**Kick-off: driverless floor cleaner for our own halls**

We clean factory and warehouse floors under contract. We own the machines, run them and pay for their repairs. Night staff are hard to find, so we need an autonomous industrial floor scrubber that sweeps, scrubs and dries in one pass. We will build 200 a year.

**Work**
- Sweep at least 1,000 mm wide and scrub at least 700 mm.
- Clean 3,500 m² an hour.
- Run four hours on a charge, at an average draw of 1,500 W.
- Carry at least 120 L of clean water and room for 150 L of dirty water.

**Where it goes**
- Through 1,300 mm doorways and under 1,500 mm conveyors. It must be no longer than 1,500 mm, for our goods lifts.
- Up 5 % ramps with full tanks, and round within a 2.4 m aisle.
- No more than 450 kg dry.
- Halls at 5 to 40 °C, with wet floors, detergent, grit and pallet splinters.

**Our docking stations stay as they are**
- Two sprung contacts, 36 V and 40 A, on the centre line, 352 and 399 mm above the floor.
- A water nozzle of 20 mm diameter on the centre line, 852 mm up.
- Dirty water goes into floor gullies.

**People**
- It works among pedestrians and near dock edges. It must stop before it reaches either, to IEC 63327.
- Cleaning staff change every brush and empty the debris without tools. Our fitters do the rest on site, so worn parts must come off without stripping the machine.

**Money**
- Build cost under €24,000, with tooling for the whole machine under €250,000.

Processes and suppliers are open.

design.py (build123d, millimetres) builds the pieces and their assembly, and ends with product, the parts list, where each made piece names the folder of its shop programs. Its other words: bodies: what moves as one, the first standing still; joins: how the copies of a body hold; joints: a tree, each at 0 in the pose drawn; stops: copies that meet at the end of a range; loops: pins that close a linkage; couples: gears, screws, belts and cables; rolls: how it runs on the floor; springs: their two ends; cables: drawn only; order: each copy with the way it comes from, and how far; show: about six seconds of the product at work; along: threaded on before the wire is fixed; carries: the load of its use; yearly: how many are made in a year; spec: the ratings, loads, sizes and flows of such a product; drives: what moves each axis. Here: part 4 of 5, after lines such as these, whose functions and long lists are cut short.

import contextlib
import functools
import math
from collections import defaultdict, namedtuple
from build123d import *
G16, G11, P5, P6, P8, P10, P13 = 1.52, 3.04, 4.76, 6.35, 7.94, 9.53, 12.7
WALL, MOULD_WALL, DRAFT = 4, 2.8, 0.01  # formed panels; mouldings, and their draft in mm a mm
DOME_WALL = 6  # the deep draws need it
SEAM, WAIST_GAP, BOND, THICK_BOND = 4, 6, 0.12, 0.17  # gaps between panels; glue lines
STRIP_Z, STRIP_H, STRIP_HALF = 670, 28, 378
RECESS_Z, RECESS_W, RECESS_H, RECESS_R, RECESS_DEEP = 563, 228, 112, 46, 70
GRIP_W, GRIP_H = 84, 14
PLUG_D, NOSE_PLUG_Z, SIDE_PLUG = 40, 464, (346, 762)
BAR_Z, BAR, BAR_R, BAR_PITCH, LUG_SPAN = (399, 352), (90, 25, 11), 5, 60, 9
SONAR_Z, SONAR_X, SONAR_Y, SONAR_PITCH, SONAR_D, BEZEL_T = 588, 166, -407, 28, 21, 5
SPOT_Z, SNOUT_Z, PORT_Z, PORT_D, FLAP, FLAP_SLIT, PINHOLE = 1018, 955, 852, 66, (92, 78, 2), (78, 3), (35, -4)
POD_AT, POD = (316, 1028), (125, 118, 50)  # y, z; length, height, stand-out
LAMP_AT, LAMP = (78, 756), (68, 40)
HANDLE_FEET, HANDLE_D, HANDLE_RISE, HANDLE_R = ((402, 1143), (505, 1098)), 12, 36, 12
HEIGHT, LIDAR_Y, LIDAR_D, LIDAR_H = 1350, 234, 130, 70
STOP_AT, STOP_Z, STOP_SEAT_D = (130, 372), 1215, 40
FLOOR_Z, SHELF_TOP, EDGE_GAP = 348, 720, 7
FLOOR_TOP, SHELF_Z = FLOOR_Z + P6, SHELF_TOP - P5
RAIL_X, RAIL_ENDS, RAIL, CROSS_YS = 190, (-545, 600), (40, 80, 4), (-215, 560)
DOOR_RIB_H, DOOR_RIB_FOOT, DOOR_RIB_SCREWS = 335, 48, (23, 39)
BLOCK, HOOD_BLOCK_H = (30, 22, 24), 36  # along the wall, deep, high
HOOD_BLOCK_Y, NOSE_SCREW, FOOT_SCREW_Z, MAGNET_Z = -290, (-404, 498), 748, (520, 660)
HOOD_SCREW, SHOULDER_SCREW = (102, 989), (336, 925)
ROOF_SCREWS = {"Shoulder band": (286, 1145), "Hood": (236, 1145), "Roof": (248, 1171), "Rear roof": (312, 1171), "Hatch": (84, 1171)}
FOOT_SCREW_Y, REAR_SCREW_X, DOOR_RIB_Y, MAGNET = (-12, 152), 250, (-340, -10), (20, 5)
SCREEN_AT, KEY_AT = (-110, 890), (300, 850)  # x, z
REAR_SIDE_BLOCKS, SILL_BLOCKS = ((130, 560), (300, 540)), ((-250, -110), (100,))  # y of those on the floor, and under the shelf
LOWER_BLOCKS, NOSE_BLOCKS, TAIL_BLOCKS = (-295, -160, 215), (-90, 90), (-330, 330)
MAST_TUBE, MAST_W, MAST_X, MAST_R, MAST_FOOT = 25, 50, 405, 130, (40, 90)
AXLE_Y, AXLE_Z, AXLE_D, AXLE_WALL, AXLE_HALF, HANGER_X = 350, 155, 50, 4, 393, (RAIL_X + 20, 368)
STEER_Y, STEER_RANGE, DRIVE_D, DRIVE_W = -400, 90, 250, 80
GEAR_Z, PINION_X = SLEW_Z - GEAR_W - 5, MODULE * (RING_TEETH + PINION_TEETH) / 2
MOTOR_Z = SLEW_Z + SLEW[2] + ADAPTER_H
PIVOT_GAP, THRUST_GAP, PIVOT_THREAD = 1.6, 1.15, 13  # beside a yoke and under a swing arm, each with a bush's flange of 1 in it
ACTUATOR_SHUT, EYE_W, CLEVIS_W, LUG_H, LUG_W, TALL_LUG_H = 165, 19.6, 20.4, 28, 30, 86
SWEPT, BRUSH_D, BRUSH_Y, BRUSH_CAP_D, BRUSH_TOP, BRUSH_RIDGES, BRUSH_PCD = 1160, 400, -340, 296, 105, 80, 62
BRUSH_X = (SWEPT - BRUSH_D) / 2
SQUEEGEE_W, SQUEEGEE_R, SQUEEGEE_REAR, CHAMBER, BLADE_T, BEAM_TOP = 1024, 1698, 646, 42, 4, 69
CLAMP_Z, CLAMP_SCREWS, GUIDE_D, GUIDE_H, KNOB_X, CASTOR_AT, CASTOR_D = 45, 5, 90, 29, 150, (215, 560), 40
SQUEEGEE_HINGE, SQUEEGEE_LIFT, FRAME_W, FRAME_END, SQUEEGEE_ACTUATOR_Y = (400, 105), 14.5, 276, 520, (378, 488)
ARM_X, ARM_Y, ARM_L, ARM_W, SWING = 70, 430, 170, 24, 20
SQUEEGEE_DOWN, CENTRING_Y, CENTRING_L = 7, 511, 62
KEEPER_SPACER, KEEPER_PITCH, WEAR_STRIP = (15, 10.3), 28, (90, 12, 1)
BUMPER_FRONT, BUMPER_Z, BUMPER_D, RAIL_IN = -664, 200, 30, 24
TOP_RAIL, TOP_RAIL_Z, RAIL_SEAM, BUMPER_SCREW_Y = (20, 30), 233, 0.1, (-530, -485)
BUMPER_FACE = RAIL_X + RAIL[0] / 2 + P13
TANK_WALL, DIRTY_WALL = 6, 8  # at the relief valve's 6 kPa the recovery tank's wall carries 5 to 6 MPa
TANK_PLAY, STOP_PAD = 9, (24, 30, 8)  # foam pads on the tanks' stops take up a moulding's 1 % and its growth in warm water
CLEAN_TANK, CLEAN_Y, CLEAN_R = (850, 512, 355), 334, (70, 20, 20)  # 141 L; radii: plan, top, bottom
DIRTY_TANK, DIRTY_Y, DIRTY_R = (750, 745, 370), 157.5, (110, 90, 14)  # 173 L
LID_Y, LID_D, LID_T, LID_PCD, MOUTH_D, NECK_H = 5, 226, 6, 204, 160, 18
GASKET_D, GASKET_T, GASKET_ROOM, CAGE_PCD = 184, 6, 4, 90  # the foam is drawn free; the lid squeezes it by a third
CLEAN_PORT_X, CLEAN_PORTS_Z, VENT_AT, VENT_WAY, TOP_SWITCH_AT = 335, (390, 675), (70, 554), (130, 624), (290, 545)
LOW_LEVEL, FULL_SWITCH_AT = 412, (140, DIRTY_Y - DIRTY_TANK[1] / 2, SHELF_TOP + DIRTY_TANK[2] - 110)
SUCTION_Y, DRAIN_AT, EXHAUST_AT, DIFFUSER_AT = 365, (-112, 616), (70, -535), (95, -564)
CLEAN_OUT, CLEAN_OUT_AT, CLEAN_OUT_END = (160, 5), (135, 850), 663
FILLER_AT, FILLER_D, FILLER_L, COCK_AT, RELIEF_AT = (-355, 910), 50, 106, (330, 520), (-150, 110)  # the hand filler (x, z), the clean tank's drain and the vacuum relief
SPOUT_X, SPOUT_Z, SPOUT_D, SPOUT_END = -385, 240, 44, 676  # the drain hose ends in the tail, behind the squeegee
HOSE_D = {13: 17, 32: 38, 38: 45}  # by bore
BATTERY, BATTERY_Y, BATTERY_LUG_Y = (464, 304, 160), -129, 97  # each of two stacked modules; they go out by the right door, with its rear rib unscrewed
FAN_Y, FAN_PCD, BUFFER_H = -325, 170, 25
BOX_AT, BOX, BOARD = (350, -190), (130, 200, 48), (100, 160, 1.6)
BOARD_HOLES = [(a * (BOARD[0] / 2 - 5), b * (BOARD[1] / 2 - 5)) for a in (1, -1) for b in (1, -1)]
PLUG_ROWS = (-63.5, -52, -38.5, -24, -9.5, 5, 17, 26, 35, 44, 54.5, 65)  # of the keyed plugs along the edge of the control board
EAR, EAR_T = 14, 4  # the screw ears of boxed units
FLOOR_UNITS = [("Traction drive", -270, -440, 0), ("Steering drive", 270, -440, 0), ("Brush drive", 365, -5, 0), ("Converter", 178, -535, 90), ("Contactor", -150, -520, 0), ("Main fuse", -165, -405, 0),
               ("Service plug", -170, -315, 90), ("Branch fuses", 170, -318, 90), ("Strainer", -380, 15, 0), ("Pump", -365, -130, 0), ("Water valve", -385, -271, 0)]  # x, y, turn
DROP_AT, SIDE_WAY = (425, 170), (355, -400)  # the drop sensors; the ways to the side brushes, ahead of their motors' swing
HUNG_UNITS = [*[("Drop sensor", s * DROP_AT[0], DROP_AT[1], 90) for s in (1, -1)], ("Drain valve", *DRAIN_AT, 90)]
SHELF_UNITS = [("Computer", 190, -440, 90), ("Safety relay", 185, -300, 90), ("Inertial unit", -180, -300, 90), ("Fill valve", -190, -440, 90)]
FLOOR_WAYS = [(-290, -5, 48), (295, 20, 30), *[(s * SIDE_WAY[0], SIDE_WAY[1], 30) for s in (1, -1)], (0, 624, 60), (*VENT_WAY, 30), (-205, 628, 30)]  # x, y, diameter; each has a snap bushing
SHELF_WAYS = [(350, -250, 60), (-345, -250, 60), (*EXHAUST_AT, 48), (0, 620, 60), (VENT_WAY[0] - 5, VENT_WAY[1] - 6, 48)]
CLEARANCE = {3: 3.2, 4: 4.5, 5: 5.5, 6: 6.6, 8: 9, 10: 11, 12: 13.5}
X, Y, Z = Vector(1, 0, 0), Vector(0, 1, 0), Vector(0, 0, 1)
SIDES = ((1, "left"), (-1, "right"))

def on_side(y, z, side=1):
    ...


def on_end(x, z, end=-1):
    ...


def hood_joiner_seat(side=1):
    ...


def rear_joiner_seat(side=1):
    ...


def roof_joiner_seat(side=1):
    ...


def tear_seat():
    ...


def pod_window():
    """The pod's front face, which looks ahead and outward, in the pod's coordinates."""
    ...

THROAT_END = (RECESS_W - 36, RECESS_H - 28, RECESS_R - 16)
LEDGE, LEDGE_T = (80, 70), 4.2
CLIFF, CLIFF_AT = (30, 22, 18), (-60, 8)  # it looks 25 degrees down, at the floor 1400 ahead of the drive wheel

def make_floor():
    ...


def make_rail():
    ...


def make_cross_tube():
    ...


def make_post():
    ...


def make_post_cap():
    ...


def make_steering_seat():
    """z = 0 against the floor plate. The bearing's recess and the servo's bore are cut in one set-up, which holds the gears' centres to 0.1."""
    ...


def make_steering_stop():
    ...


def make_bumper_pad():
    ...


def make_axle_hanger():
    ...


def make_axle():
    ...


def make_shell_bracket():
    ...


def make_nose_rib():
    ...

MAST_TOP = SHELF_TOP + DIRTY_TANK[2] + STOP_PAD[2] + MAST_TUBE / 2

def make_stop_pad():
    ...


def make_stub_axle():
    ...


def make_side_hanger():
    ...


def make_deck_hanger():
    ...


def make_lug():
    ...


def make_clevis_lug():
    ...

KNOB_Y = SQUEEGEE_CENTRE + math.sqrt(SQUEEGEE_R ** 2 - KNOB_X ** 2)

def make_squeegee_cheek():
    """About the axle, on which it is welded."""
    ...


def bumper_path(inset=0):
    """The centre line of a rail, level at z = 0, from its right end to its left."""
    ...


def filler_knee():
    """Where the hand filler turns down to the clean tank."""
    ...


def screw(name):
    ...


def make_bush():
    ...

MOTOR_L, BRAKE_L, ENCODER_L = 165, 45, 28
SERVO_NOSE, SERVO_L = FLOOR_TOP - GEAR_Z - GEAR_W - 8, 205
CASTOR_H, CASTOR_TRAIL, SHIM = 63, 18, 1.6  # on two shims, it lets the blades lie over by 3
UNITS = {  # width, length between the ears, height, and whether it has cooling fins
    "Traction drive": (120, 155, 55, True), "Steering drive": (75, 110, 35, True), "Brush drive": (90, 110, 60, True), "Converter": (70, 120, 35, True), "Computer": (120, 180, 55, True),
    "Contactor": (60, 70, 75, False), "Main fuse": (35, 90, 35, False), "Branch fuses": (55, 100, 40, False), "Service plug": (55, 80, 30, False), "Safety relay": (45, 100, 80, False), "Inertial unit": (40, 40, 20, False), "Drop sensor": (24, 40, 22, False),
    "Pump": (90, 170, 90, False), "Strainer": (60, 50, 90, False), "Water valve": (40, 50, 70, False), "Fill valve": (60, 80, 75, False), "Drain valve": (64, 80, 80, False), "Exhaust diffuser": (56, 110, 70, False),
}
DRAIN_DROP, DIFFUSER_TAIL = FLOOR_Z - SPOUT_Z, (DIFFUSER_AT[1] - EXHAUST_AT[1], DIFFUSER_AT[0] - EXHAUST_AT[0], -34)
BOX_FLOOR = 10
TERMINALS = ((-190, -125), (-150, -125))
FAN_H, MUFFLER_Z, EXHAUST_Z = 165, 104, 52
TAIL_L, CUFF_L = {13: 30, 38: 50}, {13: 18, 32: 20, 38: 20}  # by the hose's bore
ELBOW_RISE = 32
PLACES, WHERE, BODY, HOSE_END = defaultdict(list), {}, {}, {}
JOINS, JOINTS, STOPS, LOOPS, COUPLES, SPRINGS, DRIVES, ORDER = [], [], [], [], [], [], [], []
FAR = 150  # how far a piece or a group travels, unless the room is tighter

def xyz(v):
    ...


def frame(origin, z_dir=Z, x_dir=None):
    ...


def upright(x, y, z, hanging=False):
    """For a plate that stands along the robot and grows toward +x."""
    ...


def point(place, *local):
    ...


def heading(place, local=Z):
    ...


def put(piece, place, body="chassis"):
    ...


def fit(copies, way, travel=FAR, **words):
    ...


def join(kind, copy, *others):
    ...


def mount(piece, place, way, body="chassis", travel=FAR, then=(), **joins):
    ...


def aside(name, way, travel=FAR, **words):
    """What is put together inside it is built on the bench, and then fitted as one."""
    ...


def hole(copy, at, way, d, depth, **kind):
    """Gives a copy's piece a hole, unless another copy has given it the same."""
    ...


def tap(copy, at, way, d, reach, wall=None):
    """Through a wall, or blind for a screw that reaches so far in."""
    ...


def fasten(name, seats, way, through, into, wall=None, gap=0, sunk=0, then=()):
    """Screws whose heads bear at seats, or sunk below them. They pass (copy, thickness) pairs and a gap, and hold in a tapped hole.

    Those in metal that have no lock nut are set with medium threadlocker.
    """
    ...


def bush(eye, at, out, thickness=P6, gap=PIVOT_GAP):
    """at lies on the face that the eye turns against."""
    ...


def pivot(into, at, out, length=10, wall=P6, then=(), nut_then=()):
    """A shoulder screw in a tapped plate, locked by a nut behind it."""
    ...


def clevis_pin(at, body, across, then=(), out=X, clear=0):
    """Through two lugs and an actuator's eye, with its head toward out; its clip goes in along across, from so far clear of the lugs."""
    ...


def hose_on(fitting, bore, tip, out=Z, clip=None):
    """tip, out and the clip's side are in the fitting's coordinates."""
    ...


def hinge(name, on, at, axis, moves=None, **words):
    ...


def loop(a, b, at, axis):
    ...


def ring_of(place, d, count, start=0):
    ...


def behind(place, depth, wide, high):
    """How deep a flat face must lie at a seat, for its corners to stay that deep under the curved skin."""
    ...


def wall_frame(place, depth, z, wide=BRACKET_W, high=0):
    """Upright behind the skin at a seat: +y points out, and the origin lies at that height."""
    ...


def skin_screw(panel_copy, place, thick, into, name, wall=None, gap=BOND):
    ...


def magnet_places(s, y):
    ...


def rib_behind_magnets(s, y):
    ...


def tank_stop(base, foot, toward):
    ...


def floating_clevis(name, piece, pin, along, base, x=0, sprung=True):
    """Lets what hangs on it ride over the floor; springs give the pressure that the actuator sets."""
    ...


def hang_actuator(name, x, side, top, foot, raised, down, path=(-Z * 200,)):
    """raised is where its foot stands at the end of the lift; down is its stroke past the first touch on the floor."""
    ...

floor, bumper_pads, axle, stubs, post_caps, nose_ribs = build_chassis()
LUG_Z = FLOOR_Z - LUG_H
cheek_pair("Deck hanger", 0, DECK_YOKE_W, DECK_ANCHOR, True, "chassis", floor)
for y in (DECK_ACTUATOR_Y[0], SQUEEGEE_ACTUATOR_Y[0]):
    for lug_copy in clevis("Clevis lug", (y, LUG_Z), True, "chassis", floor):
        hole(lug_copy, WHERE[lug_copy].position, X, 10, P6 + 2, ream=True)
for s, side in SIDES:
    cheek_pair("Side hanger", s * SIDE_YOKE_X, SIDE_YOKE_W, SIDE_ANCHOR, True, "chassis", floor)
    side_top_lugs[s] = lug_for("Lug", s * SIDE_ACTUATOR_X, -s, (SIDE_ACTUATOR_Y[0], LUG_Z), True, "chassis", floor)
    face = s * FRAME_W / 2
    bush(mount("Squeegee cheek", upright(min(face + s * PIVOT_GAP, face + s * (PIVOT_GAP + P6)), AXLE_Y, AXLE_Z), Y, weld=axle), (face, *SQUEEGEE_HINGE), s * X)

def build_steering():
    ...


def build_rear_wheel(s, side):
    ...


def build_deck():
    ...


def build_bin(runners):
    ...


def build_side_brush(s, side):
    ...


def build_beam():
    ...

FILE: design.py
def build_squeegee():
    at, deck_z = Vector(0, *SQUEEGEE_HINGE), BEAM_TOP + P6
    foot = SQUEEGEE_ACTUATOR_Y[1], deck_z + TALL_LUG_H
    raised = point(Pos(at) * Rot(SQUEEGEE_LIFT, 0, 0), Vector(0, *foot) - at)
    hang_actuator("squeegee", 0, -1, (SQUEEGEE_ACTUATOR_Y[0], LUG_Z), foot, (raised.Y, raised.Z), SQUEEGEE_DOWN, [-Z * 100, Y * FAR])
    clevis_pin(Vector(0, SQUEEGEE_ACTUATOR_Y[0], LUG_Z), "chassis", Y, [-Y * 68, Z * FAR])
    with aside("squeegee linkage", -Z, 120):
        lift_frame = mount("Lift frame", Pos(at), Z, "squeegee frame")
        floating_clevis("squeegee", "Tall lug", foot, -Z, lift_frame)
        carriage = mount("Squeegee mount", Pos(0, 0, BEAM_TOP), Z, "squeegee")
        for s, side in SIDES:
            mount("Wear strip", Pos(s * ARM_X, FRAME_END - 7, deck_z), Z, "squeegee frame", glue=lift_frame)
            ends = {lift_frame: Vector(s * ARM_X, ARM_Y, deck_z), carriage: Vector(s * ARM_X, ARM_Y + ARM_L, deck_z)}
            with aside(f"{side} swing arm", Z):
                arm = mount("Swing arm", Pos(ends[lift_frame] + Z * THRUST_GAP), Z, f"{side} swing arm")
                for end in ends.values():
                    bush(arm, end, Z, P8, THRUST_GAP)
            for into, end in ends.items():
                pivot(into, end, Z)
            stop = point(Pos(ends[lift_frame]) * Rot(0, 0, -s * SWING), s * (ARM_W + KEEPER_SPACER[0] + 0.1) / 2, 80, 0)
            spacers, over = (stop, stop - Y * KEEPER_PITCH), ends[lift_frame] + Z * KEEPER_SPACER[1]
            for foot_point in spacers:
                mount("Keeper spacer", Pos(foot_point), Z, "squeegee frame")
            with aside(f"{side} keeper", Z):
                keeper = mount("Arm keeper", Pos(over) if s > 0 else Pos(over + Z * P8) * Rot(0, 180, 0), Z, "squeegee frame")
                mount("Wear strip", Pos(s * ARM_X, FRAME_END - 7, over.Z - WEAR_STRIP[2]), -Z, "squeegee frame", glue=keeper)
            fasten("Cap screw M8x25", [foot_point + Z * (KEEPER_SPACER[1] + P8) for foot_point in spacers], -Z, [(keeper, P8), (None, KEEPER_SPACER[1])], lift_frame, P6)
            spot = Vector(s * CASTOR_AT[0], CASTOR_AT[1], BEAM_TOP - 2 * SHIM)
            for k in (1, 0):
                mount("Washer M8", Pos(spot + Z * (k * SHIM)), -Z, "squeegee", 20)
            wheel_at = spot + Vector(0, CASTOR_TRAIL, CASTOR_D / 2 - CASTOR_H)
            castor = put("Castor top", Pos(spot), "squeegee")
            fit([castor, put("Castor fork", Pos(spot), f"{side} castor"), put("Castor wheel", frame(wheel_at, X), f"{side} castor wheel")], -Z)
            fasten("Cap screw M8x20", [spot + Z * (P6 + 2 * SHIM)], -Z, [(carriage, P6), (None, 2 * SHIM)], castor)
            hinge(f"{side} castor", "squeegee", spot, Z)
            hinge(f"{side} castor wheel", f"{side} castor", wheel_at, X)
        posts = {lift_frame: Vector(0, CENTRING_Y, deck_z), carriage: Vector(0, CENTRING_Y + CENTRING_L, deck_z)}
        loops = [post + Z * 7.8 for post in posts.values()]
        SPRINGS.append({"copy": mount("Centring spring", Pos(loops[0]), Z, "squeegee frame"), "from": ["squeegee frame", xyz(loops[0])], "to": ["squeegee", xyz(loops[1])]})
        for into, post in posts.items():
            pivot(into, post, Z)
    for s in (1, -1):
        pivot(lift_frame, at + X * (s * FRAME_W / 2), s * X, nut_then=[Z * 50])
    hinge("squeegee frame", "chassis", at, X)
    hinge("squeegee swing", "squeegee frame", (ARM_X, ARM_Y, deck_z), Z, "left swing arm", range=[-SWING, SWING])
    hinge("right swing arm", "squeegee frame", (-ARM_X, ARM_Y, deck_z), Z)
    hinge("squeegee", "left swing arm", (ARM_X, ARM_Y + ARM_L, deck_z), Z)
    loop("right swing arm", "squeegee", (-ARM_X, ARM_Y + ARM_L, deck_z), Z)
    clevis_pin(Vector(0, *foot), "squeegee rod", -Y)
    with aside("squeegee beam", Y):
        top = build_beam()
    for s in (1, -1):
        tap(top, (s * KNOB_X, KNOB_Y, BEAM_TOP), -Z, 8, 10, P8)
        mount("Star knob", Pos(s * KNOB_X, KNOB_Y, deck_z), Z, "squeegee", 20)


def build_bumper():
    with aside("bumper", -Y, 200):
        low, face, ends = mount("Bumper rail", Pos(0, 0, BUMPER_Z), Z), BUMPER_FACE, [bumper_path(RAIL_IN) @ end for end in (1, 0)]
        arms = {s: mount("Bumper arm", upright(min(s * face, s * (face + P6)), 0, 0), Y, weld=low) for s in (1, -1)}
        tops = [mount("Top rail", Pos(0, 0, TOP_RAIL_Z) * Rot(0, 90 - 90 * s, 0), Z, weld=arm) for s, arm in arms.items()]
        join("weld", *tops)
        mount("Safety edge", Pos(0, 0, BUMPER_Z), -Y, glue=low)
        for end, top in zip(ends, tops):
            mount("Rail plug", frame(end + Z * BUMPER_Z, Y), Y, press=low)
            mount("Top rail plug", frame(end + Z * TOP_RAIL_Z, Y, X), Y, press=top)
    for s, arm in arms.items():
        fasten("Cap screw M8x16", [(s * (face + P6), y, FLOOR_Z - RAIL[1] / 2) for y in BUMPER_SCREW_Y], -s * X, [(arm, P6)], bumper_pads[s], P13)


# --- battery, electrics and plumbing

def screw_down(piece, place, long, base, thickness):
    up = heading(place)
    copy = mount(piece, place, up, travel=100 if up.Z > 0 else 60)
    fasten("Cap screw M5x10" if thickness == P6 else "Cap screw M4x8", [point(place, 0, s * (long + EAR) / 2, EAR_T) for s in (1, -1)], -up, [(copy, EAR_T)], base, thickness)
    return copy


def stand_units(units, z, base, thickness, turn=Rot(0, 0, 0)):
    for piece, x, y, angle in units:
        screw_down(piece, Pos(x, y, z) * Rot(0, 0, angle) * turn, UNITS[piece][1], base, thickness)


def weld_on(kind, bore, base, at, out, toward=None, drill=True):
    """An HDPE spigot or elbow, hot-plate welded over a hole, with its hose."""
    if drill:
        hole(base, at, -out, bore, DIRTY_WALL + 2)
    fitting = mount(f"{kind} {bore}", frame(at, out, toward), out, travel=60, weld=base)
    hose_on(fitting, bore, *((Vector(TAIL_L[bore], 0, ELBOW_RISE), X, Z) if kind == "Elbow" else (Z * TAIL_L[bore], Z, Y)))


def weld_valve(piece, tank, at, out):
    hole(tank, at, -out, 25, DIRTY_WALL + 2)
    mount(piece, frame(at, out, X), out, travel=60, weld=tank)


def level_switch(piece, tank, at, out):
    hole(tank, at, -out, 22, DIRTY_WALL + 2)
    gasket = mount("Switch gasket", frame(at, out), out, travel=20, press=tank)
    mount(piece, frame(at, out), out, travel=60, press=gasket)


def line_ways(ways, z, base):
    for x, y, d in ways:
        mount(f"{base[:-2]} bushing {d}", Pos(x, y, z), Z, travel=30, snap=base)


def build_floor_units():
    line_ways(FLOOR_WAYS, FLOOR_TOP, floor)
    lower = mount("Lower battery", Pos(0, BATTERY_Y, FLOOR_TOP), Z, travel=400)
    fasten("Cap screw M6x12", [(a * (BATTERY[0] / 2 + 13), BATTERY_Y + b * 130, FLOOR_TOP + 6) for a in (1, -1) for b in (1, -1)], -Z, [(lower, 6)], floor, P6)
    battery = mount("Battery", Pos(0, BATTERY_Y, FLOOR_TOP + BATTERY[2]), Z, travel=250)
    fasten("Cap screw M6x12", [(a * (BATTERY[0] / 2 + 13), BATTERY_Y + b * BATTERY_LUG_Y, FLOOR_TOP + BATTERY[2] + 6) for a in (1, -1) for b in (1, -1)], -Z, [(battery, 6)], lower, 6)
    stand_units(FLOOR_UNITS, FLOOR_TOP, floor, P6)
    place = Pos(*BOX_AT, FLOOR_TOP)
    box = screw_down("Control box", place, BOX[1], floor, P6)
    mount("Control board", place * Pos(0, 0, BOX_FLOOR), Z)
    fasten("Cap screw M3x6", [point(place, x, y, BOX_FLOOR + BOARD[2]) for x, y in BOARD_HOLES], -Z, [(None, BOARD[2])], box)
    mount("Cable seal", place * frame((-BOX[0] / 2, 0, 18), -X, Y), -X, travel=10, glue=box)
    lid = mount("Control lid", place * Pos(0, 0, BOX[2]), Z)
    fasten("Cap screw M4x10", [point(place, a * (BOX[0] / 2 - 6), b * (BOX[1] / 2 - 6), BOX[2] + 3) for a in (1, -1) for b in (1, -1)], -Z, [(lid, 3)], box)
    with aside("clean tank", Z, 400):
        tank, front = mount("Clean tank", Pos(0, CLEAN_Y, FLOOR_TOP), Z, rests=floor), CLEAN_Y - CLEAN_TANK[1] / 2
        for z in CLEAN_PORTS_Z:
            weld_on("Spigot", 13, tank, (-CLEAN_PORT_X, front, z), -Y, Z)
        top = FLOOR_TOP + CLEAN_TANK[2]
        weld_on("Elbow", 13, tank, (*VENT_AT, top), Z, Vector(VENT_WAY) - Vector(VENT_AT))  # vent and overflow
        weld_on("Spigot", 38, tank, (*tuple(filler_knee())[:2], top), Z, Y)
        weld_valve("Drain cock", tank, (*COCK_AT, FLOOR_TOP), -Z)
        level_switch("Level switch", tank, (CLEAN_PORT_X, front, LOW_LEVEL), -Y)
        level_switch("Top level switch", tank, (*TOP_SWITCH_AT, top), Z)
    ribs = {}
    for s, y in ((s, y) for s in (1, -1) for y in DOOR_RIB_Y):
        ribs[s, y] = mount("Door rib", place := rib_behind_magnets(s, y), Z)
        fasten("Cap screw M5x12", [point(place, 0, -back, P6) for back in DOOR_RIB_SCREWS], -Z, [(ribs[s, y], P6)], floor, P6)
    return ribs


drive_wheel = build_steering()
bin_runners = build_deck()
tyres = [build_rear_wheel(s, side) for s, side in SIDES]
stand_units(HUNG_UNITS, FLOOR_Z, floor, P6, Rot(0, 180, 0))
hose_on("Drain valve-1", 38, (0, TAIL_L[38], DRAIN_DROP), Y, Z)
for s, side in SIDES:
    build_side_brush(s, side)
build_bumper()
build_squeegee()
door_ribs = build_floor_units()


# --- lower covers

def bond_blocks(panel_copy, seats, z, piece="Panel block", thick=WALL, glue=BOND):
    """Blocks with their middle at height z behind the skin; gives each with the point on its screw's axis at that height."""
    blocks = []
    for place in seats:
        where = wall_frame(place, thick + glue, z, BLOCK[0], HOOD_BLOCK_H if piece == "Hood block" else BLOCK[2])
        blocks.append((mount(piece, where, -heading(where, Y), travel=30, glue=panel_copy), point(where, 0, 7 - BLOCK[1], 0)))
    return blocks


def screw_blocks(blocks, base, face, way, thickness, then=()):
    for block_copy, at in blocks:
        fasten("Cap screw M5x20" if thickness == P6 else "Cap screw M5x16", [(at.X, at.Y, face)], way, [(base, thickness)], block_copy, BLOCK[2] if "Panel" in block_copy else None, then=then)


def twin_sonar(panel_copy, place, bezel):
    out, where = place.z_dir, place.location
    for s in (1, -1):
        hole(panel_copy, point(where, s * SONAR_PITCH / 2, 0, 0), -out, SONAR_D + 1, WALL + 2)
    sonar = mount("Twin sonar", where, -out, travel=30, glue=panel_copy)
    mount(bezel, where * Pos(0, 0, BOND), out, travel=20, glue=[panel_copy, sonar])


def port_plug(piece, panel_copy, place, thick):
    hole(panel_copy, place.origin, -place.z_dir, PLUG_D - 8, thick + 2)
    mount(piece, place.location, place.z_dir, travel=20, snap=panel_copy)


ON_FLOOR, UNDER_FLOOR, UNDER_SHELF = FLOOR_TOP + BLOCK[2] / 2, FLOOR_Z - BLOCK[2] / 2, SHELF_Z - BLOCK[2] / 2


def build_nose():
    nose = mount("Nose", Pos(), Z)
    diffuser = mount("Diffuser", Pos(), Y, glue=nose)
    mount("Light strip", Pos(), Y, glue=diffuser)
    place = on_end(0, RECESS_Z)
    with aside("recess", -place.z_dir):
        liner = mount("Recess liner", place.location, Z, glue=nose)
        mount("Recess window", place.location * Pos(0, 0, MOULD_WALL - RECESS_DEEP), place.z_dir, glue=liner)
        mount("Cliff sensor", place.location * Pos(*CLIFF_AT, MOULD_WALL - RECESS_DEEP - BOND - CLIFF[2]), -place.z_dir, glue="Recess window-1")
        ledge = place.location * frame((0, LEDGE_T - THROAT_END[1] / 2 - DRAFT * LEDGE[1] / 2, -RECESS_DEEP - LEDGE[1] / 2), (0, 1, -DRAFT), X)
        lidar, thick = mount("Nose lidar", ledge, heading(ledge)), LEDGE_T - DRAFT * LEDGE[1] + 0.06
        fasten("Cap screw M4x10", [point(ledge, s * 20, 0, -thick) for s in (1, -1)], heading(ledge), [(liner, thick)], lidar)
    place = on_end(0, SHELF_Z - 13)
    mount("Grip plate", place.offset(-2 - behind(place, WALL + BOND, GRIP_W + 24, 0)).location, -place.z_dir, glue=nose)
    for s in (1, -1):
        twin_sonar(nose, on_end(s * SONAR_X, SONAR_Z), "Sonar bezel")
        place = on_side(SONAR_Y, SONAR_Z, s)
        twin_sonar(nose, Plane(place.origin, place.y_dir, place.z_dir), "Sonar bezel")
    port_plug("Nose plug", nose, on_end(0, NOSE_PLUG_Z), WALL)
    for z in BAR_Z:
        place = on_end(0, z)
        bar = mount("Charging bar", place.offset(0.1).location, place.z_dir)
        hole(nose, place.origin, -place.z_dir, 22, WALL + 2)
        back = frame(place.offset(0.1).origin - X * (LUG_SPAN / 2), -place.z_dir, X)
        mount("Cable lug", back, -place.z_dir, travel=20)
        fasten("Cap screw M5x6", [point(back, 0, 0, 1)], place.z_dir, [(None, 1)], bar)
        fasten("Cap screw M5x10", [point(place.location, s * BAR_PITCH / 2, 0, -WALL - 0.3) for s in (1, -1)], place.z_dir, [(nose, WALL + 0.3)], bar, gap=0.1)
    return nose


def build_lower_covers():
    """Gives the blocks that the shelf will be screwed to."""
    upper = []

    def blocks(panel_copy, seat_at, low, high):
        upper.extend(bond_blocks(panel_copy, [seat_at(u, UNDER_SHELF) for u in high], UNDER_SHELF))
        return bond_blocks(panel_copy, [seat_at(u, ON_FLOOR) for u in low], ON_FLOOR)

    for s, side in SIDES:
        for piece, low, high in (("Rear side", *REAR_SIDE_BLOCKS), ("Sill", *SILL_BLOCKS)):
            with aside(f"{piece} {side}".lower(), s * X):
                cover = mount(f"{piece} {side}", Pos(), Z)
                feet = blocks(cover, lambda y, z: on_side(y, z, s), low, high)
                if piece == "Rear side":
                    mount(f"Arch {side}", Pos(), s * X, glue=cover)
            for foot in feet:
                screw_blocks([foot], floor, FLOOR_Z, Z, P6, [-s * X * 40] if foot[1].Y > AXLE_Y else ())
    with aside("tail", Y):
        tail = mount("Tail", Pos(), Z)
        feet = blocks(tail, lambda x, z: on_end(x, z, 1), TAIL_BLOCKS, TAIL_BLOCKS)
        for s in (1, -1):
            twin_sonar(tail, on_end(s * SONAR_X * 1.4, SONAR_Z, 1), "Tail bezel")
        hole(tail, on_end(SPOUT_X, SPOUT_Z, 1).origin + Y * 8, -Y, SPOUT_D, 24)
        spout = mount("Drain spout", frame((SPOUT_X, DRAIN_AT[1], SPOUT_Z), Y, X), -Y, travel=40, press=tail)  # drawn out by hand, it reaches a gully on its stretch hose
        hose_on(spout, 38, X * TAIL_L[38], X, Y)
    screw_blocks(feet, floor, FLOOR_Z, Z, P6)
    with aside("nose", -Y, 300):
        nose = build_nose()
        feet = blocks(nose, on_end, NOSE_BLOCKS, NOSE_BLOCKS)
    screw_blocks(feet, floor, FLOOR_Z, Z, P6, [(0, 40, -70)])
    for s, side in SIDES:
        skin_screw(nose, on_side(*NOSE_SCREW, s), WALL, nose_ribs[s], "Sunk screw M5x10", P6)
        with aside(f"lower panel {side}", s * X):
            cover = mount(f"Lower panel {side}", Pos(), Z)
            feet = [bond_blocks(cover, [on_side(y, UNDER_FLOOR, s)], UNDER_FLOOR, "Lower block", glue=THICK_BOND + 0.025 * (y > 0))[0] for y in LOWER_BLOCKS]
        for block_copy, at in feet:  # from below, so that it comes off alone for the belts
            fasten("Cap screw M5x30", [(at.X, at.Y, FLOOR_Z - BLOCK[2])], Z, [(block_copy, BLOCK[2])], floor, P6, then=[-Z * 170, s * X * FAR] if at.Y < 0 else ())
    diffuser = screw_down("Exhaust diffuser", Pos(*DIFFUSER_AT, FLOOR_Z) * Rot(0, 0, 90) * Rot(0, 180, 0), UNITS["Exhaust diffuser"][1], floor, P6)
    hose_on(diffuser, 32, DIFFUSER_TAIL, -Z, Y)
    return upper


# --- shelf, recovery tank and mast

MAST_STUDS = [Vector(s * MAST_X, LIDAR_Y + e * 33, SHELF_TOP) for s in (1, -1) for e in (1, -1)]


def build_shelf(blocks):
    brackets = []
    with aside("shelf", Z):
        shelf = mount("Shelf", Pos(0, 0, SHELF_Z), Z)
        for s in (1, -1):
            for panel_name, place in [("Shoulder band", on_side(y, FOOT_SCREW_Z, s)) for y in FOOT_SCREW_Y] + [("Rear shell", on_end(s * REAR_SCREW_X, FOOT_SCREW_Z, 1))]:
                brackets.append((panel_name, place, mount("Shell bracket", wall_frame(place, DOME_WALL + 2 * BOND, SHELF_TOP), Z, weld=shelf)))
            tank_stop(shelf, Vector(s * (DIRTY_TANK[0] / 2 + TANK_PLAY), DIRTY_Y - 60, SHELF_TOP), -s * X)
            for e, x in ((-1, 150), (1, 250 if s > 0 else 180)):
                tank_stop(shelf, Vector(s * x, DIRTY_Y + e * (DIRTY_TANK[1] / 2 + TANK_PLAY), SHELF_TOP), -e * Y)
        for at in MAST_STUDS:
            hole(shelf, at, -Z, 6, P5 + 2, ream=True)
            mount("Stud", Pos(at - Z * P5), -Z, travel=25, press=shelf)
        with aside("fan", Z):
            foot = Pos(0, FAN_Y, SHELF_TOP + BUFFER_H)
            fan, buffers = mount("Fan", foot, Z), []
            hose_on(fan, 38, Z * FAN_H)
            hose_on(fan, 32, Vector(*EXHAUST_AT, EXHAUST_Z) - Y * FAN_Y, -Z, -X)
            for at in ring_of(foot, FAN_PCD, 3, 90):
                buffers.append(mount("Fan buffer", Pos(at - Z * BUFFER_H), -Z))
                fasten("Cap screw M6x10", [at + Z * 4], -Z, [(fan, 4)], buffers[-1])
        for buffer in buffers:
            fasten("Button screw M6x12", [WHERE[buffer].position - Z * P5], Z, [(shelf, P5)], buffer)
    for (x, y), cap in post_caps.items():
        if abs(y - DIRTY_Y) > DIRTY_TANK[1] / 2:
            fasten("Cap screw M8x16", [(x, y, SHELF_TOP)], -Z, [(shelf, P5)], cap, P10)
    screw_blocks(blocks, shelf, SHELF_TOP, -Z, P5)
    line_ways(SHELF_WAYS, SHELF_TOP, shelf)
    stand_units(SHELF_UNITS, SHELF_TOP, shelf, P5)
    top = SHELF_TOP + DIRTY_TANK[2]
    with aside("recovery tank", Z):
        tank = mount("Recovery tank", Pos(0, DIRTY_Y, SHELF_TOP), Z, rests=shelf)
        weld_on("Elbow", 38, tank, (0, SUCTION_Y, top), Z, Y)
        weld_on("Spigot", 38, tank, (*DRAIN_AT, SHELF_TOP), -Z, Y)
        weld_valve("Relief valve", tank, (*RELIEF_AT, top), Z)
        mouth = Vector(CLEAN_OUT_AT[0], DIRTY_Y + DIRTY_TANK[1] / 2, CLEAN_OUT_AT[1])
        hole(tank, mouth, -Y, CLEAN_OUT[0] - 2 * CLEAN_OUT[1], DIRTY_WALL + 2, flat=True)
        mount("Clean-out neck", frame(mouth, Y), Y, weld=tank)
        level_switch("Level switch", tank, FULL_SWITCH_AT, -Y)
        neck, rim = mount("Tank neck", Pos(0, LID_Y, top), Z, weld=tank), Pos(0, LID_Y, top + NECK_H)
        knobs = ring_of(rim, LID_PCD, 3, 90)
        for at in knobs:
            hole(neck, at, -Z, 9, 13)
            mount("Lid insert", Pos(at), Z, travel=20, press=neck)
        mount("Lid gasket", rim * Pos(0, 0, -GASKET_ROOM), Z)
        with aside("tank lid", Z):
            lid = mount("Tank lid", rim, Z)
            weld_on("Elbow", 38, lid, point(rim, 0, 0, LID_T), Z, -Y, False)
            cage = mount("Float cage", Pos(0, LID_Y, top), -Z)
            fasten("Cap screw M5x16", ring_of(Pos(0, LID_Y, top - 3), CAGE_PCD, 3, 30), Z, [(cage, 3)], lid)
        for at in knobs:
            hole(lid, at + Z * LID_T, -Z, CLEARANCE[8], LID_T + 1)
            mount("Star knob", Pos(at + Z * LID_T), Z, travel=20)
    with aside("mast", Z, 420):
        hoop = mount("Mast hoop", Pos(0, LIDAR_Y), Z)
        feet = {s: mount("Mast foot", Pos(s * MAST_X, LIDAR_Y, SHELF_TOP), -Z, weld=hoop) for s in (1, -1)}
        mast = mount("Mast", Pos(0, LIDAR_Y, MAST_TOP + MAST_TUBE / 2), Z, weld=hoop)
        place = Pos(0, LIDAR_Y, HEIGHT - LIDAR_H)
        top_plate = mount("Lidar plate", place * Pos(0, 0, -P5), Z, weld=mast)
        mount("Tank pad", Pos(0, LIDAR_Y, top), -Z, glue=hoop)
        lidar = put("Roof lidar", place)
        fit([lidar, put("Lidar cap", place)], Z)
        fasten("Cap screw M5x12", ring_of(place * Pos(0, 0, -P5), 90, 4, 45), Z, [(top_plate, P5)], lidar)
    for at in MAST_STUDS:
        hole(feet[1 if at.X > 0 else -1], at + Z * P5, -Z, CLEARANCE[6], P5 + 1)
        mount("Lock nut", Pos(at + Z * P5), Z, travel=15)
    return shelf, brackets


# --- dome and doors

def lead_hole(panel_copy, place, d=10):
    hole(panel_copy, place.origin, -place.z_dir, d, DOME_WALL + 2)

def build_dome(shelf, brackets):
    inserts = {}

    def screw_feet(name, copy):
        for _, place, bracket in (b for b in brackets if b[0] == name):
            skin_screw(copy, place, DOME_WALL, bracket, "Sunk screw M5x12", P6)

    def joiners(name, seat_at, panel_copy, screws):
        for s, side in SIDES:
            with aside(f"{name.lower()} joiner {side}", -seat_at(s).z_dir, 40):
                strap = mount(f"{name} joiner {side}", seat_at(s).location, Z, glue=panel_copy)
                for at in screws:
                    place = on_side(*at, s).offset(-DOME_WALL - 2 * BOND)
                    hole(strap, place.origin, -place.z_dir, 6, 16)
                    inserts[at, s] = mount("Insert", place.location, place.z_dir, travel=20, press=strap)

    def screw_to(copy, at):
        for s in (1, -1):
            skin_screw(copy, on_side(*at, s), DOME_WALL, inserts[at, s], "Sunk screw M5x16")

    with aside("rear shell", Y, 500):
        shell = mount("Rear shell", Pos(), Z)
        joiners("Rear", rear_joiner_seat, shell, [SHOULDER_SCREW])
        for s in (1, -1):
            port_plug("Side plug", shell, on_side(*SIDE_PLUG, s), DOME_WALL)
        place = on_end(*SCREEN_AT, 1)
        lead_hole(shell, on_end(SCREEN_AT[0] + 50, SCREEN_AT[1], 1), 16)
        mount("Touchscreen", place.offset(BOND).location, place.z_dir, glue=shell)
        place = on_end(*KEY_AT, 1)
        lead_hole(shell, place, 22.5)
        mount("Key switch", place.offset(0.02).location, place.z_dir)
        mount("Stop nut", place.offset(-4 - behind(place, DOME_WALL + 0.03, 21, 21)).location, -place.z_dir)
        place = on_end(*FILLER_AT, 1)
        lead_hole(shell, place, FILLER_D)
        filler = mount("Filler neck", place.location, -place.z_dir, glue=shell)
        down = heading(place.location.inverse(), -Z)
        hose_on(filler, 38, Vector(0, 0, -FILLER_L) + down * 60, down, down.cross(X))
        mount("Filler cap", place.location, place.z_dir, travel=30, press=filler)
        hole(shell, (CLEAN_OUT_AT[0], CLEAN_OUT_END + 2, CLEAN_OUT_AT[1]), -Y, CLEAN_OUT[0] + 16, 34, flat=True)
    screw_feet("Rear shell", shell)
    mount("Clean-out plug", frame((CLEAN_OUT_AT[0], CLEAN_OUT_END, CLEAN_OUT_AT[1]), Y, X), Y, travel=60, press="Clean-out neck-1")
    with aside("shoulder band", Z, 650):
        band = mount("Shoulder band", Pos(), Z)
        joiners("Hood", hood_joiner_seat, band, [HOOD_SCREW])
        joiners("Roof", roof_joiner_seat, band, ROOF_SCREWS.values())
        screw_to(band, ROOF_SCREWS["Shoulder band"])
        mount("Rear seam seal", Pos(), -Z, glue=band)
        for s, side in SIDES:
            place, window = on_side(*POD_AT, s), pod_window()
            window = place.location * frame((s * window.origin.X, 0, window.origin.Z), (s * window.z_dir.X, 0, window.z_dir.Z), Y)
            with aside(f"camera pod {side}", place.z_dir):
                pod = mount(f"Camera pod {side}", place.location, Z, glue=band)
                mount("Side camera", window * Pos(0, 0, -MOULD_WALL - BOND - 12), -place.z_dir, glue=pod)
            lead_hole(band, on_side(POD_AT[0] + 60, POD_AT[1], s))
            place = on_side(*LAMP_AT, s)
            lead_hole(band, place, 8)
            mount("Marker lamp", place.offset(BOND).location, place.z_dir, glue=band)
            feet = [on_side(*foot, s) for foot in HANDLE_FEET]
            handle = mount(f"Handle {side}", Pos(), (feet[0].z_dir + feet[1].z_dir).normalized())
            for place in feet:
                grip = DOME_WALL + 0.25
                mount("Handle washer", place.offset(-grip - 1.2).location, -place.z_dir, travel=10)
                fasten("Cap screw M5x16", [place.offset(-grip - 1.2).origin], place.z_dir, [(None, 1.2), (band, grip)], handle)
    screw_feet("Shoulder band", band)
    screw_to(band, SHOULDER_SCREW)
    with aside("hood", Z, 650):
        hood, place = mount("Hood", Pos(), Z), tear_seat()
        eye = on_end(0, SNOUT_Z - 13)
        with aside("camera panel", place.z_dir):
            tear = mount("Camera panel", place.location, Z, glue=hood)
            mount("Front camera", frame(eye.origin - Y * 12, -Y, X), -place.z_dir, glue=tear)
        lead_hole(hood, eye.shift_origin(eye.origin + eye.y_dir * 1.5), 12)
        place = on_end(0, SPOT_Z)
        lead_hole(hood, place, 8)
        mount("Dock camera", place.offset(BOND).location, place.z_dir, glue=hood)
        place = on_end(0, PORT_Z)
        lead_hole(hood, place, PORT_D)
        mount("Fill flap", place.offset(-0.3).location, place.z_dir, travel=30, glue=hood)
        mount("Fill coupling", place.offset(-behind(place, DOME_WALL + BOND, 0, PORT_D + 14)).location, -place.z_dir, glue=hood)
        mount("Front seam seal", Pos(), -Z, glue=hood)
        z = SHELF_TOP + HOOD_BLOCK_H / 2
        feet = bond_blocks(hood, [on_side(HOOD_BLOCK_Y, z, s) for s in (1, -1)], z, "Hood block", DOME_WALL, BOND / 3)
    screw_blocks(feet, shelf, SHELF_Z, Z, P5)
    screw_to(hood, HOOD_SCREW)
    screw_to(hood, ROOF_SCREWS["Hood"])
    with aside("rear roof", Z):
        rear_roof, place = mount("Rear roof", Pos(), Z), Pos(*STOP_AT, STOP_Z)
        hole(rear_roof, place.position + Z, -Z, STOP_SEAT_D, 24)
        mount("Stop seat", place, Z, glue=rear_roof)
        mount("Bow seam seal", Pos(), -Z, glue=rear_roof)
        fit([switch := put("Stop switch", place), put("Stop head", place, "stop button")], Z)
        mount("Stop nut", place * Pos(0, 0, -8), -Z)
        JOINTS.append({"name": "stop button", "type": "slide", "on": "chassis", "moves": "stop button", "at": xyz(place.position), "axis": xyz(-Z), "range": [0, 4], "holds_by": [switch, "Stop head-1"]})
    with aside("roof", Z):
        roof_panel = mount("Roof", Pos(), Z)
        mount("Pedestal", Pos(0, LIDAR_Y), Z, glue=roof_panel)
        mount("Hatch seam seal", Pos(), -Z, glue=roof_panel)
    for name, copy in (("Rear roof", rear_roof), ("Roof", roof_panel), ("Hatch", mount("Hatch", Pos(), Z))):
        screw_to(copy, ROOF_SCREWS[name])


def build_doors():
    for s, side in SIDES:
        with aside(f"door {side}", s * X):
            door = mount(f"Door {side}", Pos(), Z)
            for y in DOOR_RIB_Y:
                for place in magnet_places(s, y):
                    mount("Magnet", place, -s * X, travel=30, glue=door, magnet=door_ribs[s, y])


build_dome(*build_shelf(build_lower_covers()))
build_doors()
build_bin(bin_runners)


# ---------------------------------------------------------------- cables and hoses

def cable(d, finish, *corners):
    """Runs through corner points, rounded to a little over three diameters. A point that moves is (body, x, y, z)."""
    bodies = [c[0] if len(c) > 3 else "chassis" for c in corners]
    points = [Vector(*c[-3:]) for c in corners]
    ways = [(b - a).normalized() for a, b in zip(points, points[1:])]
    through = [[bodies[0], xyz(points[0]), xyz(ways[0])]]
    for body, p, before, after in zip(bodies[1:], points[1:], ways, ways[1:]):
        reach = 3.3 * d * math.tan(math.radians(before.get_angle(after)) / 2)
        through += [[body, xyz(p - before * reach), xyz(before)], [body, xyz(p + after * reach), xyz(after)]]
    return {"d": d, "finish": finish, "through": [*through, [bodies[-1], xyz(points[-1]), xyz(ways[-1])]]}


def lead_to(piece, dx=0, dy=0, rise=40, k=0):
    """Two corners that come down onto the top of a boxed unit."""
    x, y, z = PLACES[piece][k].position + Vector(dx, dy, UNITS[piece][2])
    return (x, y, z + rise), (x, y, z)


def lead_from(*where, **words):
    return lead_to(*where, **words)[::-1]


def board_port(k, x=262):
    """From the k-th plug, out through the wall of the control box."""
    y, z = BOX_AT[1] + PLUG_ROWS[k], FLOOR_TOP + BOX_FLOOR + BOARD[2] + 5
    return (BOX_AT[0] - BOARD[0] / 2 + 1, y, z), (x, y, z)


def inside(place, *depths, at=(0, 0)):
    return [tuple(place.from_local_coords((*at, -depth))) for depth in depths]


def on_copy(copy, *local_points):
    return [(BODY[copy], *point(WHERE[copy], *p)) for p in local_points]


def hose_from(fitting, run, k=0):
    return on_copy(HOSE_END[fitting, k], (0, 0, 0), (0, 0, run))


def board_riser(k, x, z):
    """From the k-th plug, and up beside the battery."""
    return *board_port(k, x), (x, BOX_AT[1] + PLUG_ROWS[k], z)


def side_way(s, dx, dy, z):
    """Two corners that come down from z through the floor, ahead of a side brush's motor."""
    x, y = s * (SIDE_WAY[0] + dx), SIDE_WAY[1] + dy
    return (x, y, z), (x, y, UNDER_FLOOR)


def drop_lead(s):
    """Close under the floor, over the lifted deck, and into the front of a drop sensor, whose window looks down."""
    return [(s * DROP_AT[0], y, FLOOR_Z - 8) for y in (40, DROP_AT[1] - UNITS["Drop sensor"][0] / 2)]


def switch_lead(copy, run):
    return on_copy(copy, (0, 0, 13 + run), (0, 0, 13))


def side_sonar(s, end):
    return inside(on_side(SONAR_Y, SONAR_Z, s), 19, 45, at=(0, end * 14))


def end_sonar(x, end, to):
    return inside(on_end(x, SONAR_Z, end), 19, 42, at=(to * 14, 0))


RED, POWER, SIGNAL, STOP_LEAD, HOSE = "#b02318 rubber", "black rubber", "#77797c rubber", "#e0b400 rubber", "#33363a rubber"
TERMINAL_Z, UNDER_FLOOR, WAY_L, WAY_R = FLOOR_TOP + 2 * BATTERY[2] + 7, FLOOR_Z - 24, SHELF_WAYS[0][:2], SHELF_WAYS[1][:2]

# Supply rails
# two 36 V, 100 Ah modules in parallel -> service plug -> 150 A fuse -> contactor -> bus on the traction drive's terminals (25 mm2 leads)
#   the key switch wakes the battery's protection; turned off, every rail is dead. The battery reports its charge over CAN
#   traction drive -> traction motor (1000 W, 70 A peak), and its brake and encoder on a second cable
#   bus -> branch fuses, and from there to the brush drive: plus and minus each in a 25 mm2 lead
#   bus -> 20 A fuse -> steering drive -> steering servo (200 W, 15 A peak) with brake and encoder in one cable
#   bus -> 100 A fuse -> brush drive -> both roller motors (600 W, 30 A peak), both side brush motors (80 W, 6 A) and the fan (550 W, 20 A)
#   charging bars -> the battery's charge port (40 A), which its protection keeps dead until docked
# 24 V from the converter, fed through a 20 A fuse ahead of the contactor -> computer and safety relay, and through that relay the control board (15 A fuse)
#   control board -> four lift actuators (2.5 A each, H-bridges; five cores, with the potentiometer), and through a fuse each the pump (3 A), water, fill and drain valves and lights (1 A); it reads three level switches
#   computer -> both lidars (Ethernet), three cameras (USB), touchscreen; CAN to the battery, the board, the drives, the inertial unit, the docking receiver and the sonars
# Stop circuit, two channels each: stop button, bumper edge, the nose lidar's protective field, the cliff sensor and both drop sensors -> safety relay -> contactor coil and control board; the key resets it
#   the field reaches 900 ahead of the bumper at 1.4 m/s, from which the robot stops in 690 on a damp floor; to come nearer it must creep at 0.2 m/s, which the relay can monitor only once it has a lead for wheel speed
#   without power the valves shut and the brakes close; a lever on each brake frees the robot for pushing
# Water: station's nozzle -> fill coupling -> fill valve, or hand filler -> clean tank, which is vented and has a drain cock -> strainer -> pump -> water valve -> spray tube
# Air: squeegee -> recovery tank, with its relief valve -> float cage -> fan -> muffler -> diffuser under the floor; the sump empties through the drain valve, hose and spout
# Motors, actuators, sensors and lamps have moulded leads, each with a keyed plug for its drive, the board or the computer, where a cover is also unplugged
CABLES = [
    *[cable(12, finish, (x, BATTERY_Y + y - 12, TERMINAL_Z), (x, -315, TERMINAL_Z), (x, -315, FLOOR_TOP + 30)) for finish, (x, y) in zip((POWER, RED), TERMINALS)],
    cable(12, RED, *lead_from("Service plug", 2, 0, 50), *lead_to("Main fuse", 0, 5, 45)),
    cable(12, RED, *lead_from("Main fuse", 0, -30, 85), *lead_to("Contactor", 12, -15, 45)),
    cable(12, RED, *lead_from("Contactor", -15, 10, 45), *lead_to("Traction drive", 17, -55, 65)),
    cable(12, POWER, *lead_from("Service plug", -33, 0, 70), *lead_to("Traction drive", 27, 50, 45)),
    cable(12, POWER, *lead_from("Traction drive", 37, 30, 90), (-225, -300, 499), *lead_to("Branch fuses", -30, 16, 105)),
    cable(12, RED, *lead_from("Traction drive", 47, 5, 110), (-230, -298, 519), (60, -298, 519), *lead_to("Branch fuses", -30, -13, 125)),
    cable(12, POWER, *lead_from("Branch fuses", 20, 16, 105), (320, -295, 499), (365, -200, 499), *lead_to("Brush drive", 7, -40, 85)),
    cable(12, RED, *lead_from("Branch fuses", -5, 16, 135), (335, -298, 529), (397, -200, 490), *lead_to("Brush drive", 32, -40, 76)),
    cable(7, POWER, *lead_from("Branch fuses", 20, -15, 50), *lead_to("Steering drive", 10, 35, 55)),
    cable(7, POWER, *lead_from("Main fuse", 0, -15, 68), (-100, -500, 456), *lead_to("Converter", -40, 0, 68)),
    *[cable(7, finish, *on_copy(f"Cable lug-{k + 1}", (LUG_SPAN, 0, 14), (LUG_SPAN, 0, 36)), (-30, -560, z), (-95, -490, z), (-122, -440, z), (-122, BATTERY_Y - BATTERY[1] / 2, z))
      for k, (finish, z) in enumerate(((RED, 470), (POWER, 455)))],
    cable(12, POWER, *lead_from("Traction drive", -23, 0, 272), (-42, STEER_Y, 680), ("steering", -42, STEER_Y, MOTOR_Z + MOTOR_L + BRAKE_L)),
    cable(6, SIGNAL, *lead_from("Traction drive", -23, 30, 290), (0, STEER_Y, 698), ("steering", 0, STEER_Y, MOTOR_Z + MOTOR_L + BRAKE_L + ENCODER_L)),
    cable(8, POWER, *lead_from("Steering drive", 0, 20, 215), (PINION_X, STEER_Y, 603), (PINION_X, STEER_Y, FLOOR_TOP + SERVO_L)),
    cable(9, POWER, *lead_from("Brush drive", -3, 30, 40), (295, 20, 453), (295, 20, 310), (395, 75, 325), ("deck", 225, 200, 240), *on_copy("Roller motor-1", (90, 0, -120), (50, 0, -120))),
    cable(9, POWER, *lead_from("Brush drive", 17, 30, 278), (-303, 3, 691), (-303, 3, 310), (-395, -150, 270), ("deck", -225, -25, 170), *on_copy("Roller motor-2", (90, 0, -120), (50, 0, -120))),
    *[cable(6, POWER, *lead_from("Brush drive", 17, -10 + 10 * s, 100 if s > 0 else 290), (s * 335, -230, 513 if s > 0 else 703), *side_way(s, -3, -5, 480), (s * 240, -410, UNDER_FLOOR),
            (f"{side} brush arm", s * 345, -505, 260), (f"{side} brush arm", s * (BRUSH_X - 22), BRUSH_Y - 75, 255), (f"{side} brush arm", s * (BRUSH_X - 8), BRUSH_Y - 29, 255)) for s, side in SIDES],
    cable(8, POWER, *lead_from("Brush drive", -13, -20, 200), (WAY_L[0], WAY_L[1], 660), (*WAY_L, 780), (110, -250, 780), (34, FAN_Y + 34, 780)),
    cable(7, RED, *lead_from("Converter", 45, -10, 150), (WAY_L[0] + 15, -290, 620), (WAY_L[0] + 15, WAY_L[1], 680), (WAY_L[0] + 15, WAY_L[1], 815), *lead_to("Computer", 70, 40)),
    cable(7, RED, *lead_from("Computer", -20, 42, 60), *lead_to("Safety relay", -20, -10, 35)),
    cable(7, RED, *lead_from("Safety relay", 25, -12, 75), (WAY_L[0] + 19, WAY_L[1] + 12, 875), (WAY_L[0] + 19, WAY_L[1] + 12, 600), (248, -256, 540), *board_port(0, 248)[::-1]),
    cable(5, SIGNAL, *board_port(1), (262, -255, 640), (WAY_L[0] - 15, WAY_L[1], 670), (WAY_L[0] - 15, WAY_L[1], 825), *lead_to("Computer", 50, 42, 50)),
    cable(5, SIGNAL, *board_port(1, 268), (268, -255, 440), *lead_to("Brush drive", -23, -40, 27)),
    cable(5, SIGNAL, *board_port(1, 256), (256, -255, 425), (250, -370, 425), *lead_to("Steering drive", -15, 40, 37)),
    cable(5, SIGNAL, *lead_from("Steering drive", -15, -15, 95), (110, -475, 483), (-110, -475, 483), *lead_to("Traction drive", -3, -25, 75)),
    *[cable(5, POWER, *board_port(2 + k, 245), (245, -200, 420), (290, 15 + 10 * k, 420), (290, 15 + 10 * k, 300), (250, 60, 252), *way, *on_copy(copy, (90, 0, 40), (61, 0, 40)))
      for k, (copy, way) in enumerate((("Actuator case-1", [(130, 60, 252)]), ("Actuator case-4", [(130, 60, 252), (105, 370, 290)])))],
    cable(5, POWER, *board_port(4, 266), (266, -210, 430), (335, -320, 430), *side_way(1, -3, 5, 430), (250, -390, UNDER_FLOOR), (250, -310, UNDER_FLOOR), *on_copy("Actuator case-2", (20, 45, 45), (20, 18, 45))),
    cable(5, POWER, *board_riser(5, 245, 682), (-255, -195, 682), *side_way(-1, -3, 5, 430), (-250, -390, UNDER_FLOOR), (-250, -310, UNDER_FLOOR), *on_copy("Actuator case-3", (20, -45, 45), (20, -18, 45))),
    cable(5, POWER, *board_riser(6, 245, 682), (-300, -183, 682), *lead_to("Pump", 25, -50, 60)),
    cable(5, POWER, *board_riser(7, 245, 682), (-300, -171, 682), *lead_to("Water valve", 0, 12, 90)),
    cable(5, POWER, *board_riser(8, 245, 682), (WAY_R[0] + 15, -200, 682), (WAY_R[0] + 15, WAY_R[1], 682), (WAY_R[0] + 15, WAY_R[1], 830), *lead_to("Fill valve", 0, 15, 35)),
    cable(5, POWER, *board_riser(9, 250, 520), (438, 50, 520), (438, 560, 520), (390, 630, 520), (330, 645, 520), (0, 655, 480), (-205, 628, 450), (-205, 628, 300), (DRAIN_AT[0] - 40, 628, 300)),
    cable(5, SIGNAL, *board_riser(10, 262, 450), (CLEAN_PORT_X, -10, 450), *switch_lead("Level switch-1", 14)),
    cable(5, SIGNAL, *board_riser(10, 255, 640), (WAY_L[0] - 8, WAY_L[1] + 15, 670), (WAY_L[0] - 8, WAY_L[1] + 15, 850), *switch_lead("Level switch-2", 35)),
    cable(4, SIGNAL, *board_riser(10, 248, 630), (WAY_L[0] + 8, WAY_L[1] + 16, 665), (WAY_L[0] + 8, WAY_L[1] + 16, 750), (434, -100, 775), (438, 470, 775), *switch_lead("Top level switch-1", 40)),
    cable(4, POWER, *board_riser(11, 262, 600), (330, -400, 660), *inside(on_end(330, STRIP_Z), 40, WALL + 2 * BOND + 7)),
    *[cable(4, POWER, *board_riser(11, 255, 690), (s * 355, -230, 690), (s * 355, -235, 756), (s * 410, -150, 756), *inside(on_side(*LAMP_AT, s), 35, 0)) for s in (1, -1)],
    cable(6, SIGNAL, *lead_from("Computer", 70, 20, 30), (420, -200, 805), (432, 260, 805), (400, 262, 1040), (325, 265, 1108), (0, LIDAR_Y + 36, 1108), (0, LIDAR_Y + 36, HEIGHT - LIDAR_H)),
    cable(6, SIGNAL, *lead_from("Computer", 50, 20, 70), (WAY_L[0], WAY_L[1] - 17, 845), (WAY_L[0], WAY_L[1] - 17, 660), (330, -430, 620), (120, -480, 620), (-80, -480, 620), *on_copy("Nose lidar-1", (-80, 0, 17), (-30, 0, 17))),
    cable(5, SIGNAL, *lead_from("Computer", -70, -18, 60), (0, -470, SNOUT_Z - 13), *on_copy("Front camera-1", (0, 0, 0))),
    cable(4, SIGNAL, *lead_from("Computer", -70, 2, 90), *inside(on_end(0, SPOT_Z), 50, 0)),
    *[cable(3.5, SIGNAL, *lead_from("Computer", 30, 22, 150), (s * 370, -210, 925), (s * 410, 150, 900), (s * 432, 234, 900), (s * 395, 340, 970), *inside(on_side(POD_AT[0] + 60, POD_AT[1], s), 24, -13),
            *on_copy(f"Side camera-{k + 1}", (0, 0, -16), (0, 0, 0))) for k, s in enumerate((1, -1))],
    cable(5, SIGNAL, *lead_from("Computer", 70, -18, 20), (425, -190, 790), (438, 480, 790), (380, 590, 820), (250, 590, 960), (20, 585, 975), *inside(on_end(SCREEN_AT[0] + 50, SCREEN_AT[1], 1), 40, 0)),
    cable(4, SIGNAL, *lead_from("Computer", -50, -38, 30), (-100, -450, 805), *lead_to("Inertial unit", 0, 0, 65)),
    cable(4, SIGNAL, *lead_from("Computer", 30, -18, 80), (WAY_L[0] + 10, WAY_L[1] - 15, 855), (WAY_L[0] + 10, WAY_L[1] - 15, 640), *side_sonar(1, 1)[::-1]),
    cable(4, SIGNAL, *side_sonar(1, -1), *end_sonar(SONAR_X, -1, 1)[::-1]),
    cable(4, SIGNAL, *end_sonar(SONAR_X, -1, -1), (120, -570, 645), (-120, -570, 645), *end_sonar(-SONAR_X, -1, 1)[::-1]),
    cable(4, SIGNAL, *end_sonar(-SONAR_X, -1, -1), *side_sonar(-1, -1)[::-1]),
    cable(4, SIGNAL, *side_sonar(-1, 1), (-415, -200, 600), (-438, 50, 600), (-438, 560, 600), (-400, 594.5, 600), *inside(on_end(-SONAR_X * 1.4, SONAR_Z, 1), 71, 19, at=(14, 0))),
    cable(4, SIGNAL, *end_sonar(-SONAR_X * 1.4, 1, -1), (-60, 597, SONAR_Z), (60, 597, SONAR_Z), *end_sonar(SONAR_X * 1.4, 1, 1)[::-1]),
    *[cable(4, STOP_LEAD, *lead_from("Safety relay", -25, 10, 60), (WAY_L[0] - 18, WAY_L[1] + 10, 860), (WAY_L[0] - 18, WAY_L[1] + 10, 690), *way, *drop_lead(s))
      for s, way in ((1, [(303, 24, 600), (303, 24, UNDER_FLOOR)]), (-1, [(250, -100, 704), (-280, 10, 704), (-280, 10, UNDER_FLOOR)]))],
    *[cable(4, STOP_LEAD, *lead_from("Safety relay", -40, -10 * k, 50), (WAY_L[0] - 3, WAY_L[1] - 22, 850), (WAY_L[0] - 3, WAY_L[1] - 22, 650), (325, -420, 635), (120, -475, 635), (-70, -475, 635), *end)
      for k, end in ((1, on_copy("Nose lidar-1", (-70, -16, 17), (-30, -16, 17))), (-1, on_copy("Cliff sensor-1", (0, 0, -45), (0, 0, 0))))],
    cable(5, STOP_LEAD, *lead_from("Safety relay", 42, -12, 20), (420, -200, 818), (438, 260, 818), (430, 520, 818), *on_copy("Key switch-1", (0, 0, -85), (0, 0, -45))),
    cable(5, SIGNAL, *lead_from("Computer", -20, 22, 45), (WAY_L[0] - 20, WAY_L[1] - 6, 820), (WAY_L[0] - 20, WAY_L[1] - 6, 640), (BATTERY[0] / 2 + 40, -262, 600), (BATTERY[0] / 2, -262, 600)),
    cable(5, STOP_LEAD, *lead_from("Safety relay", 35, 0, 30), (415, -200, 830), (434, 262, 830), (400, 280, 1035), (320, 300, 1106), (*STOP_AT, 1110), (*STOP_AT, STOP_Z - 48)),
    cable(5, STOP_LEAD, *lead_from("Safety relay", 15, 10, 40), (WAY_L[0] - 10, WAY_L[1] - 12, 840), (WAY_L[0] - 10, WAY_L[1] - 12, 600), *side_way(1, 6, -2, 460), (335, -470, 338), (290, -525, 338), (262, -560, 250), (270, -560, 200),
          tuple(bumper_path(RAIL_IN + BUMPER_D / 2) @ 0.76 + Z * BUMPER_Z)),
    cable(5, STOP_LEAD, *lead_from("Safety relay", -5, 10, 130), (WAY_R[0], WAY_R[1] - 15, 930), (WAY_R[0], WAY_R[1] - 15, 640), (-330, -380, 600), *lead_to("Contactor", -12, -20, 90)),
    cable(HOSE_D[13], HOSE, *hose_from("Spigot 13-1", 39), (-320, -105, 550), (-350, -50, 650), (-380, 15, 575), lead_to("Strainer", 0, 0)[1]),
    cable(HOSE_D[13], HOSE, *lead_from("Strainer", 0, -12, 70), *lead_to("Pump", 0, 5, 70)),
    cable(HOSE_D[13], HOSE, *lead_from("Pump", -20, -30, 70), *lead_to("Water valve", 0, -8, 90)),
    cable(HOSE_D[13], HOSE, (-365, -280, 410), (-285, -280, 410), (-285, -120, 480), (-285, -10, 440), (-285, -10, 320), *hose_from("Spray nipple-1", 50)[::-1]),
    cable(HOSE_D[13], HOSE, *on_copy("Fill coupling-1", (0, 0, -72), (0, 0, -140)), (-85, -445, 765), (-150, -445, 765)),
    cable(HOSE_D[13], HOSE, *lead_from("Fill valve", -25, -5, 60), (*WAY_R, 855), (*WAY_R, CLEAN_PORTS_Z[1] - 25), *hose_from("Spigot 13-2", 90)[::-1]),
    cable(HOSE_D[13], HOSE, *hose_from("Elbow 13-1", math.dist(VENT_AT, VENT_WAY) - TAIL_L[13]), (*VENT_WAY, 300)),
    cable(HOSE_D[38], HOSE, hose_from("Filler neck-1", 0)[0], hose_from("Spigot 38-1", 0)[0]),
    cable(HOSE_D[38], HOSE, hose_from("Spigot 38-2", 0)[0], (*DRAIN_AT, FLOOR_Z)),
    cable(HOSE_D[38], HOSE, hose_from("Drain valve-1", 0)[0], hose_from("Drain spout-1", 0)[0]),  # a stretch hose, 1 to 4
    cable(HOSE_D[38], HOSE, *hose_from("Suction port-1", 40), (0, 610, 235), (0, 626, 320), (0, 621, 735), (0, 590, 900), *hose_from("Elbow 38-1", 140)[::-1]),
    cable(HOSE_D[38], HOSE, *hose_from("Elbow 38-2", LID_Y - TAIL_L[38] - FAN_Y), hose_from("Fan-1", 0)[0]),
    cable(HOSE_D[32], HOSE, hose_from("Fan-1", 0, 1)[0], hose_from("Exhaust diffuser-1", 0)[0]),
]


def copies(piece, part):
    return [place * part for place in PLACES[piece]]


if __name__ == "__main__":
    assembly = Compound(children=[
        *copies("Floor", make_floor()),  # Floor
        *copies("Rail", make_rail()),  # Rail
        *copies("Cross tube", make_cross_tube()),  # Cross tube
        *copies("Axle hanger", make_axle_hanger()),  # Axle hanger
        *copies("Axle", make_axle()),  # Axle
        *copies("Stub axle", make_stub_axle()),  # Stub axle
        *copies("Post", make_post()),  # Post
        *copies("Post cap", make_post_cap()),  # Post cap
        *copies("Stop pad", make_stop_pad()),  # Stop pad
        *copies("Steering stop", make_steering_stop()),  # Steering stop
        *copies("Bumper pad", make_bumper_pad()),  # Bumper pad
        *copies("Shell bracket", make_shell_bracket()),  # Shell bracket
        *copies("Nose rib", make_nose_rib()),  # Nose rib
        *copies("Deck hanger", make_deck_hanger()),  # Deck hanger
        *copies("Bush", make_bush()),  # Bush
        *copies("Clevis lug", make_clevis_lug()),  # Clevis lug
        *copies("Side hanger", make_side_hanger()),  # Side hanger
        *copies("Lug", make_lug()),  # Lug
        *copies("Squeegee cheek", make_squeegee_cheek()),  # Squeegee cheek
        *copies("Steering seat", make_steering_seat()),  # Steering seat
        *copies("Cap screw M10x16", screw("Cap screw M10x16")),  # Cap screw M10x16
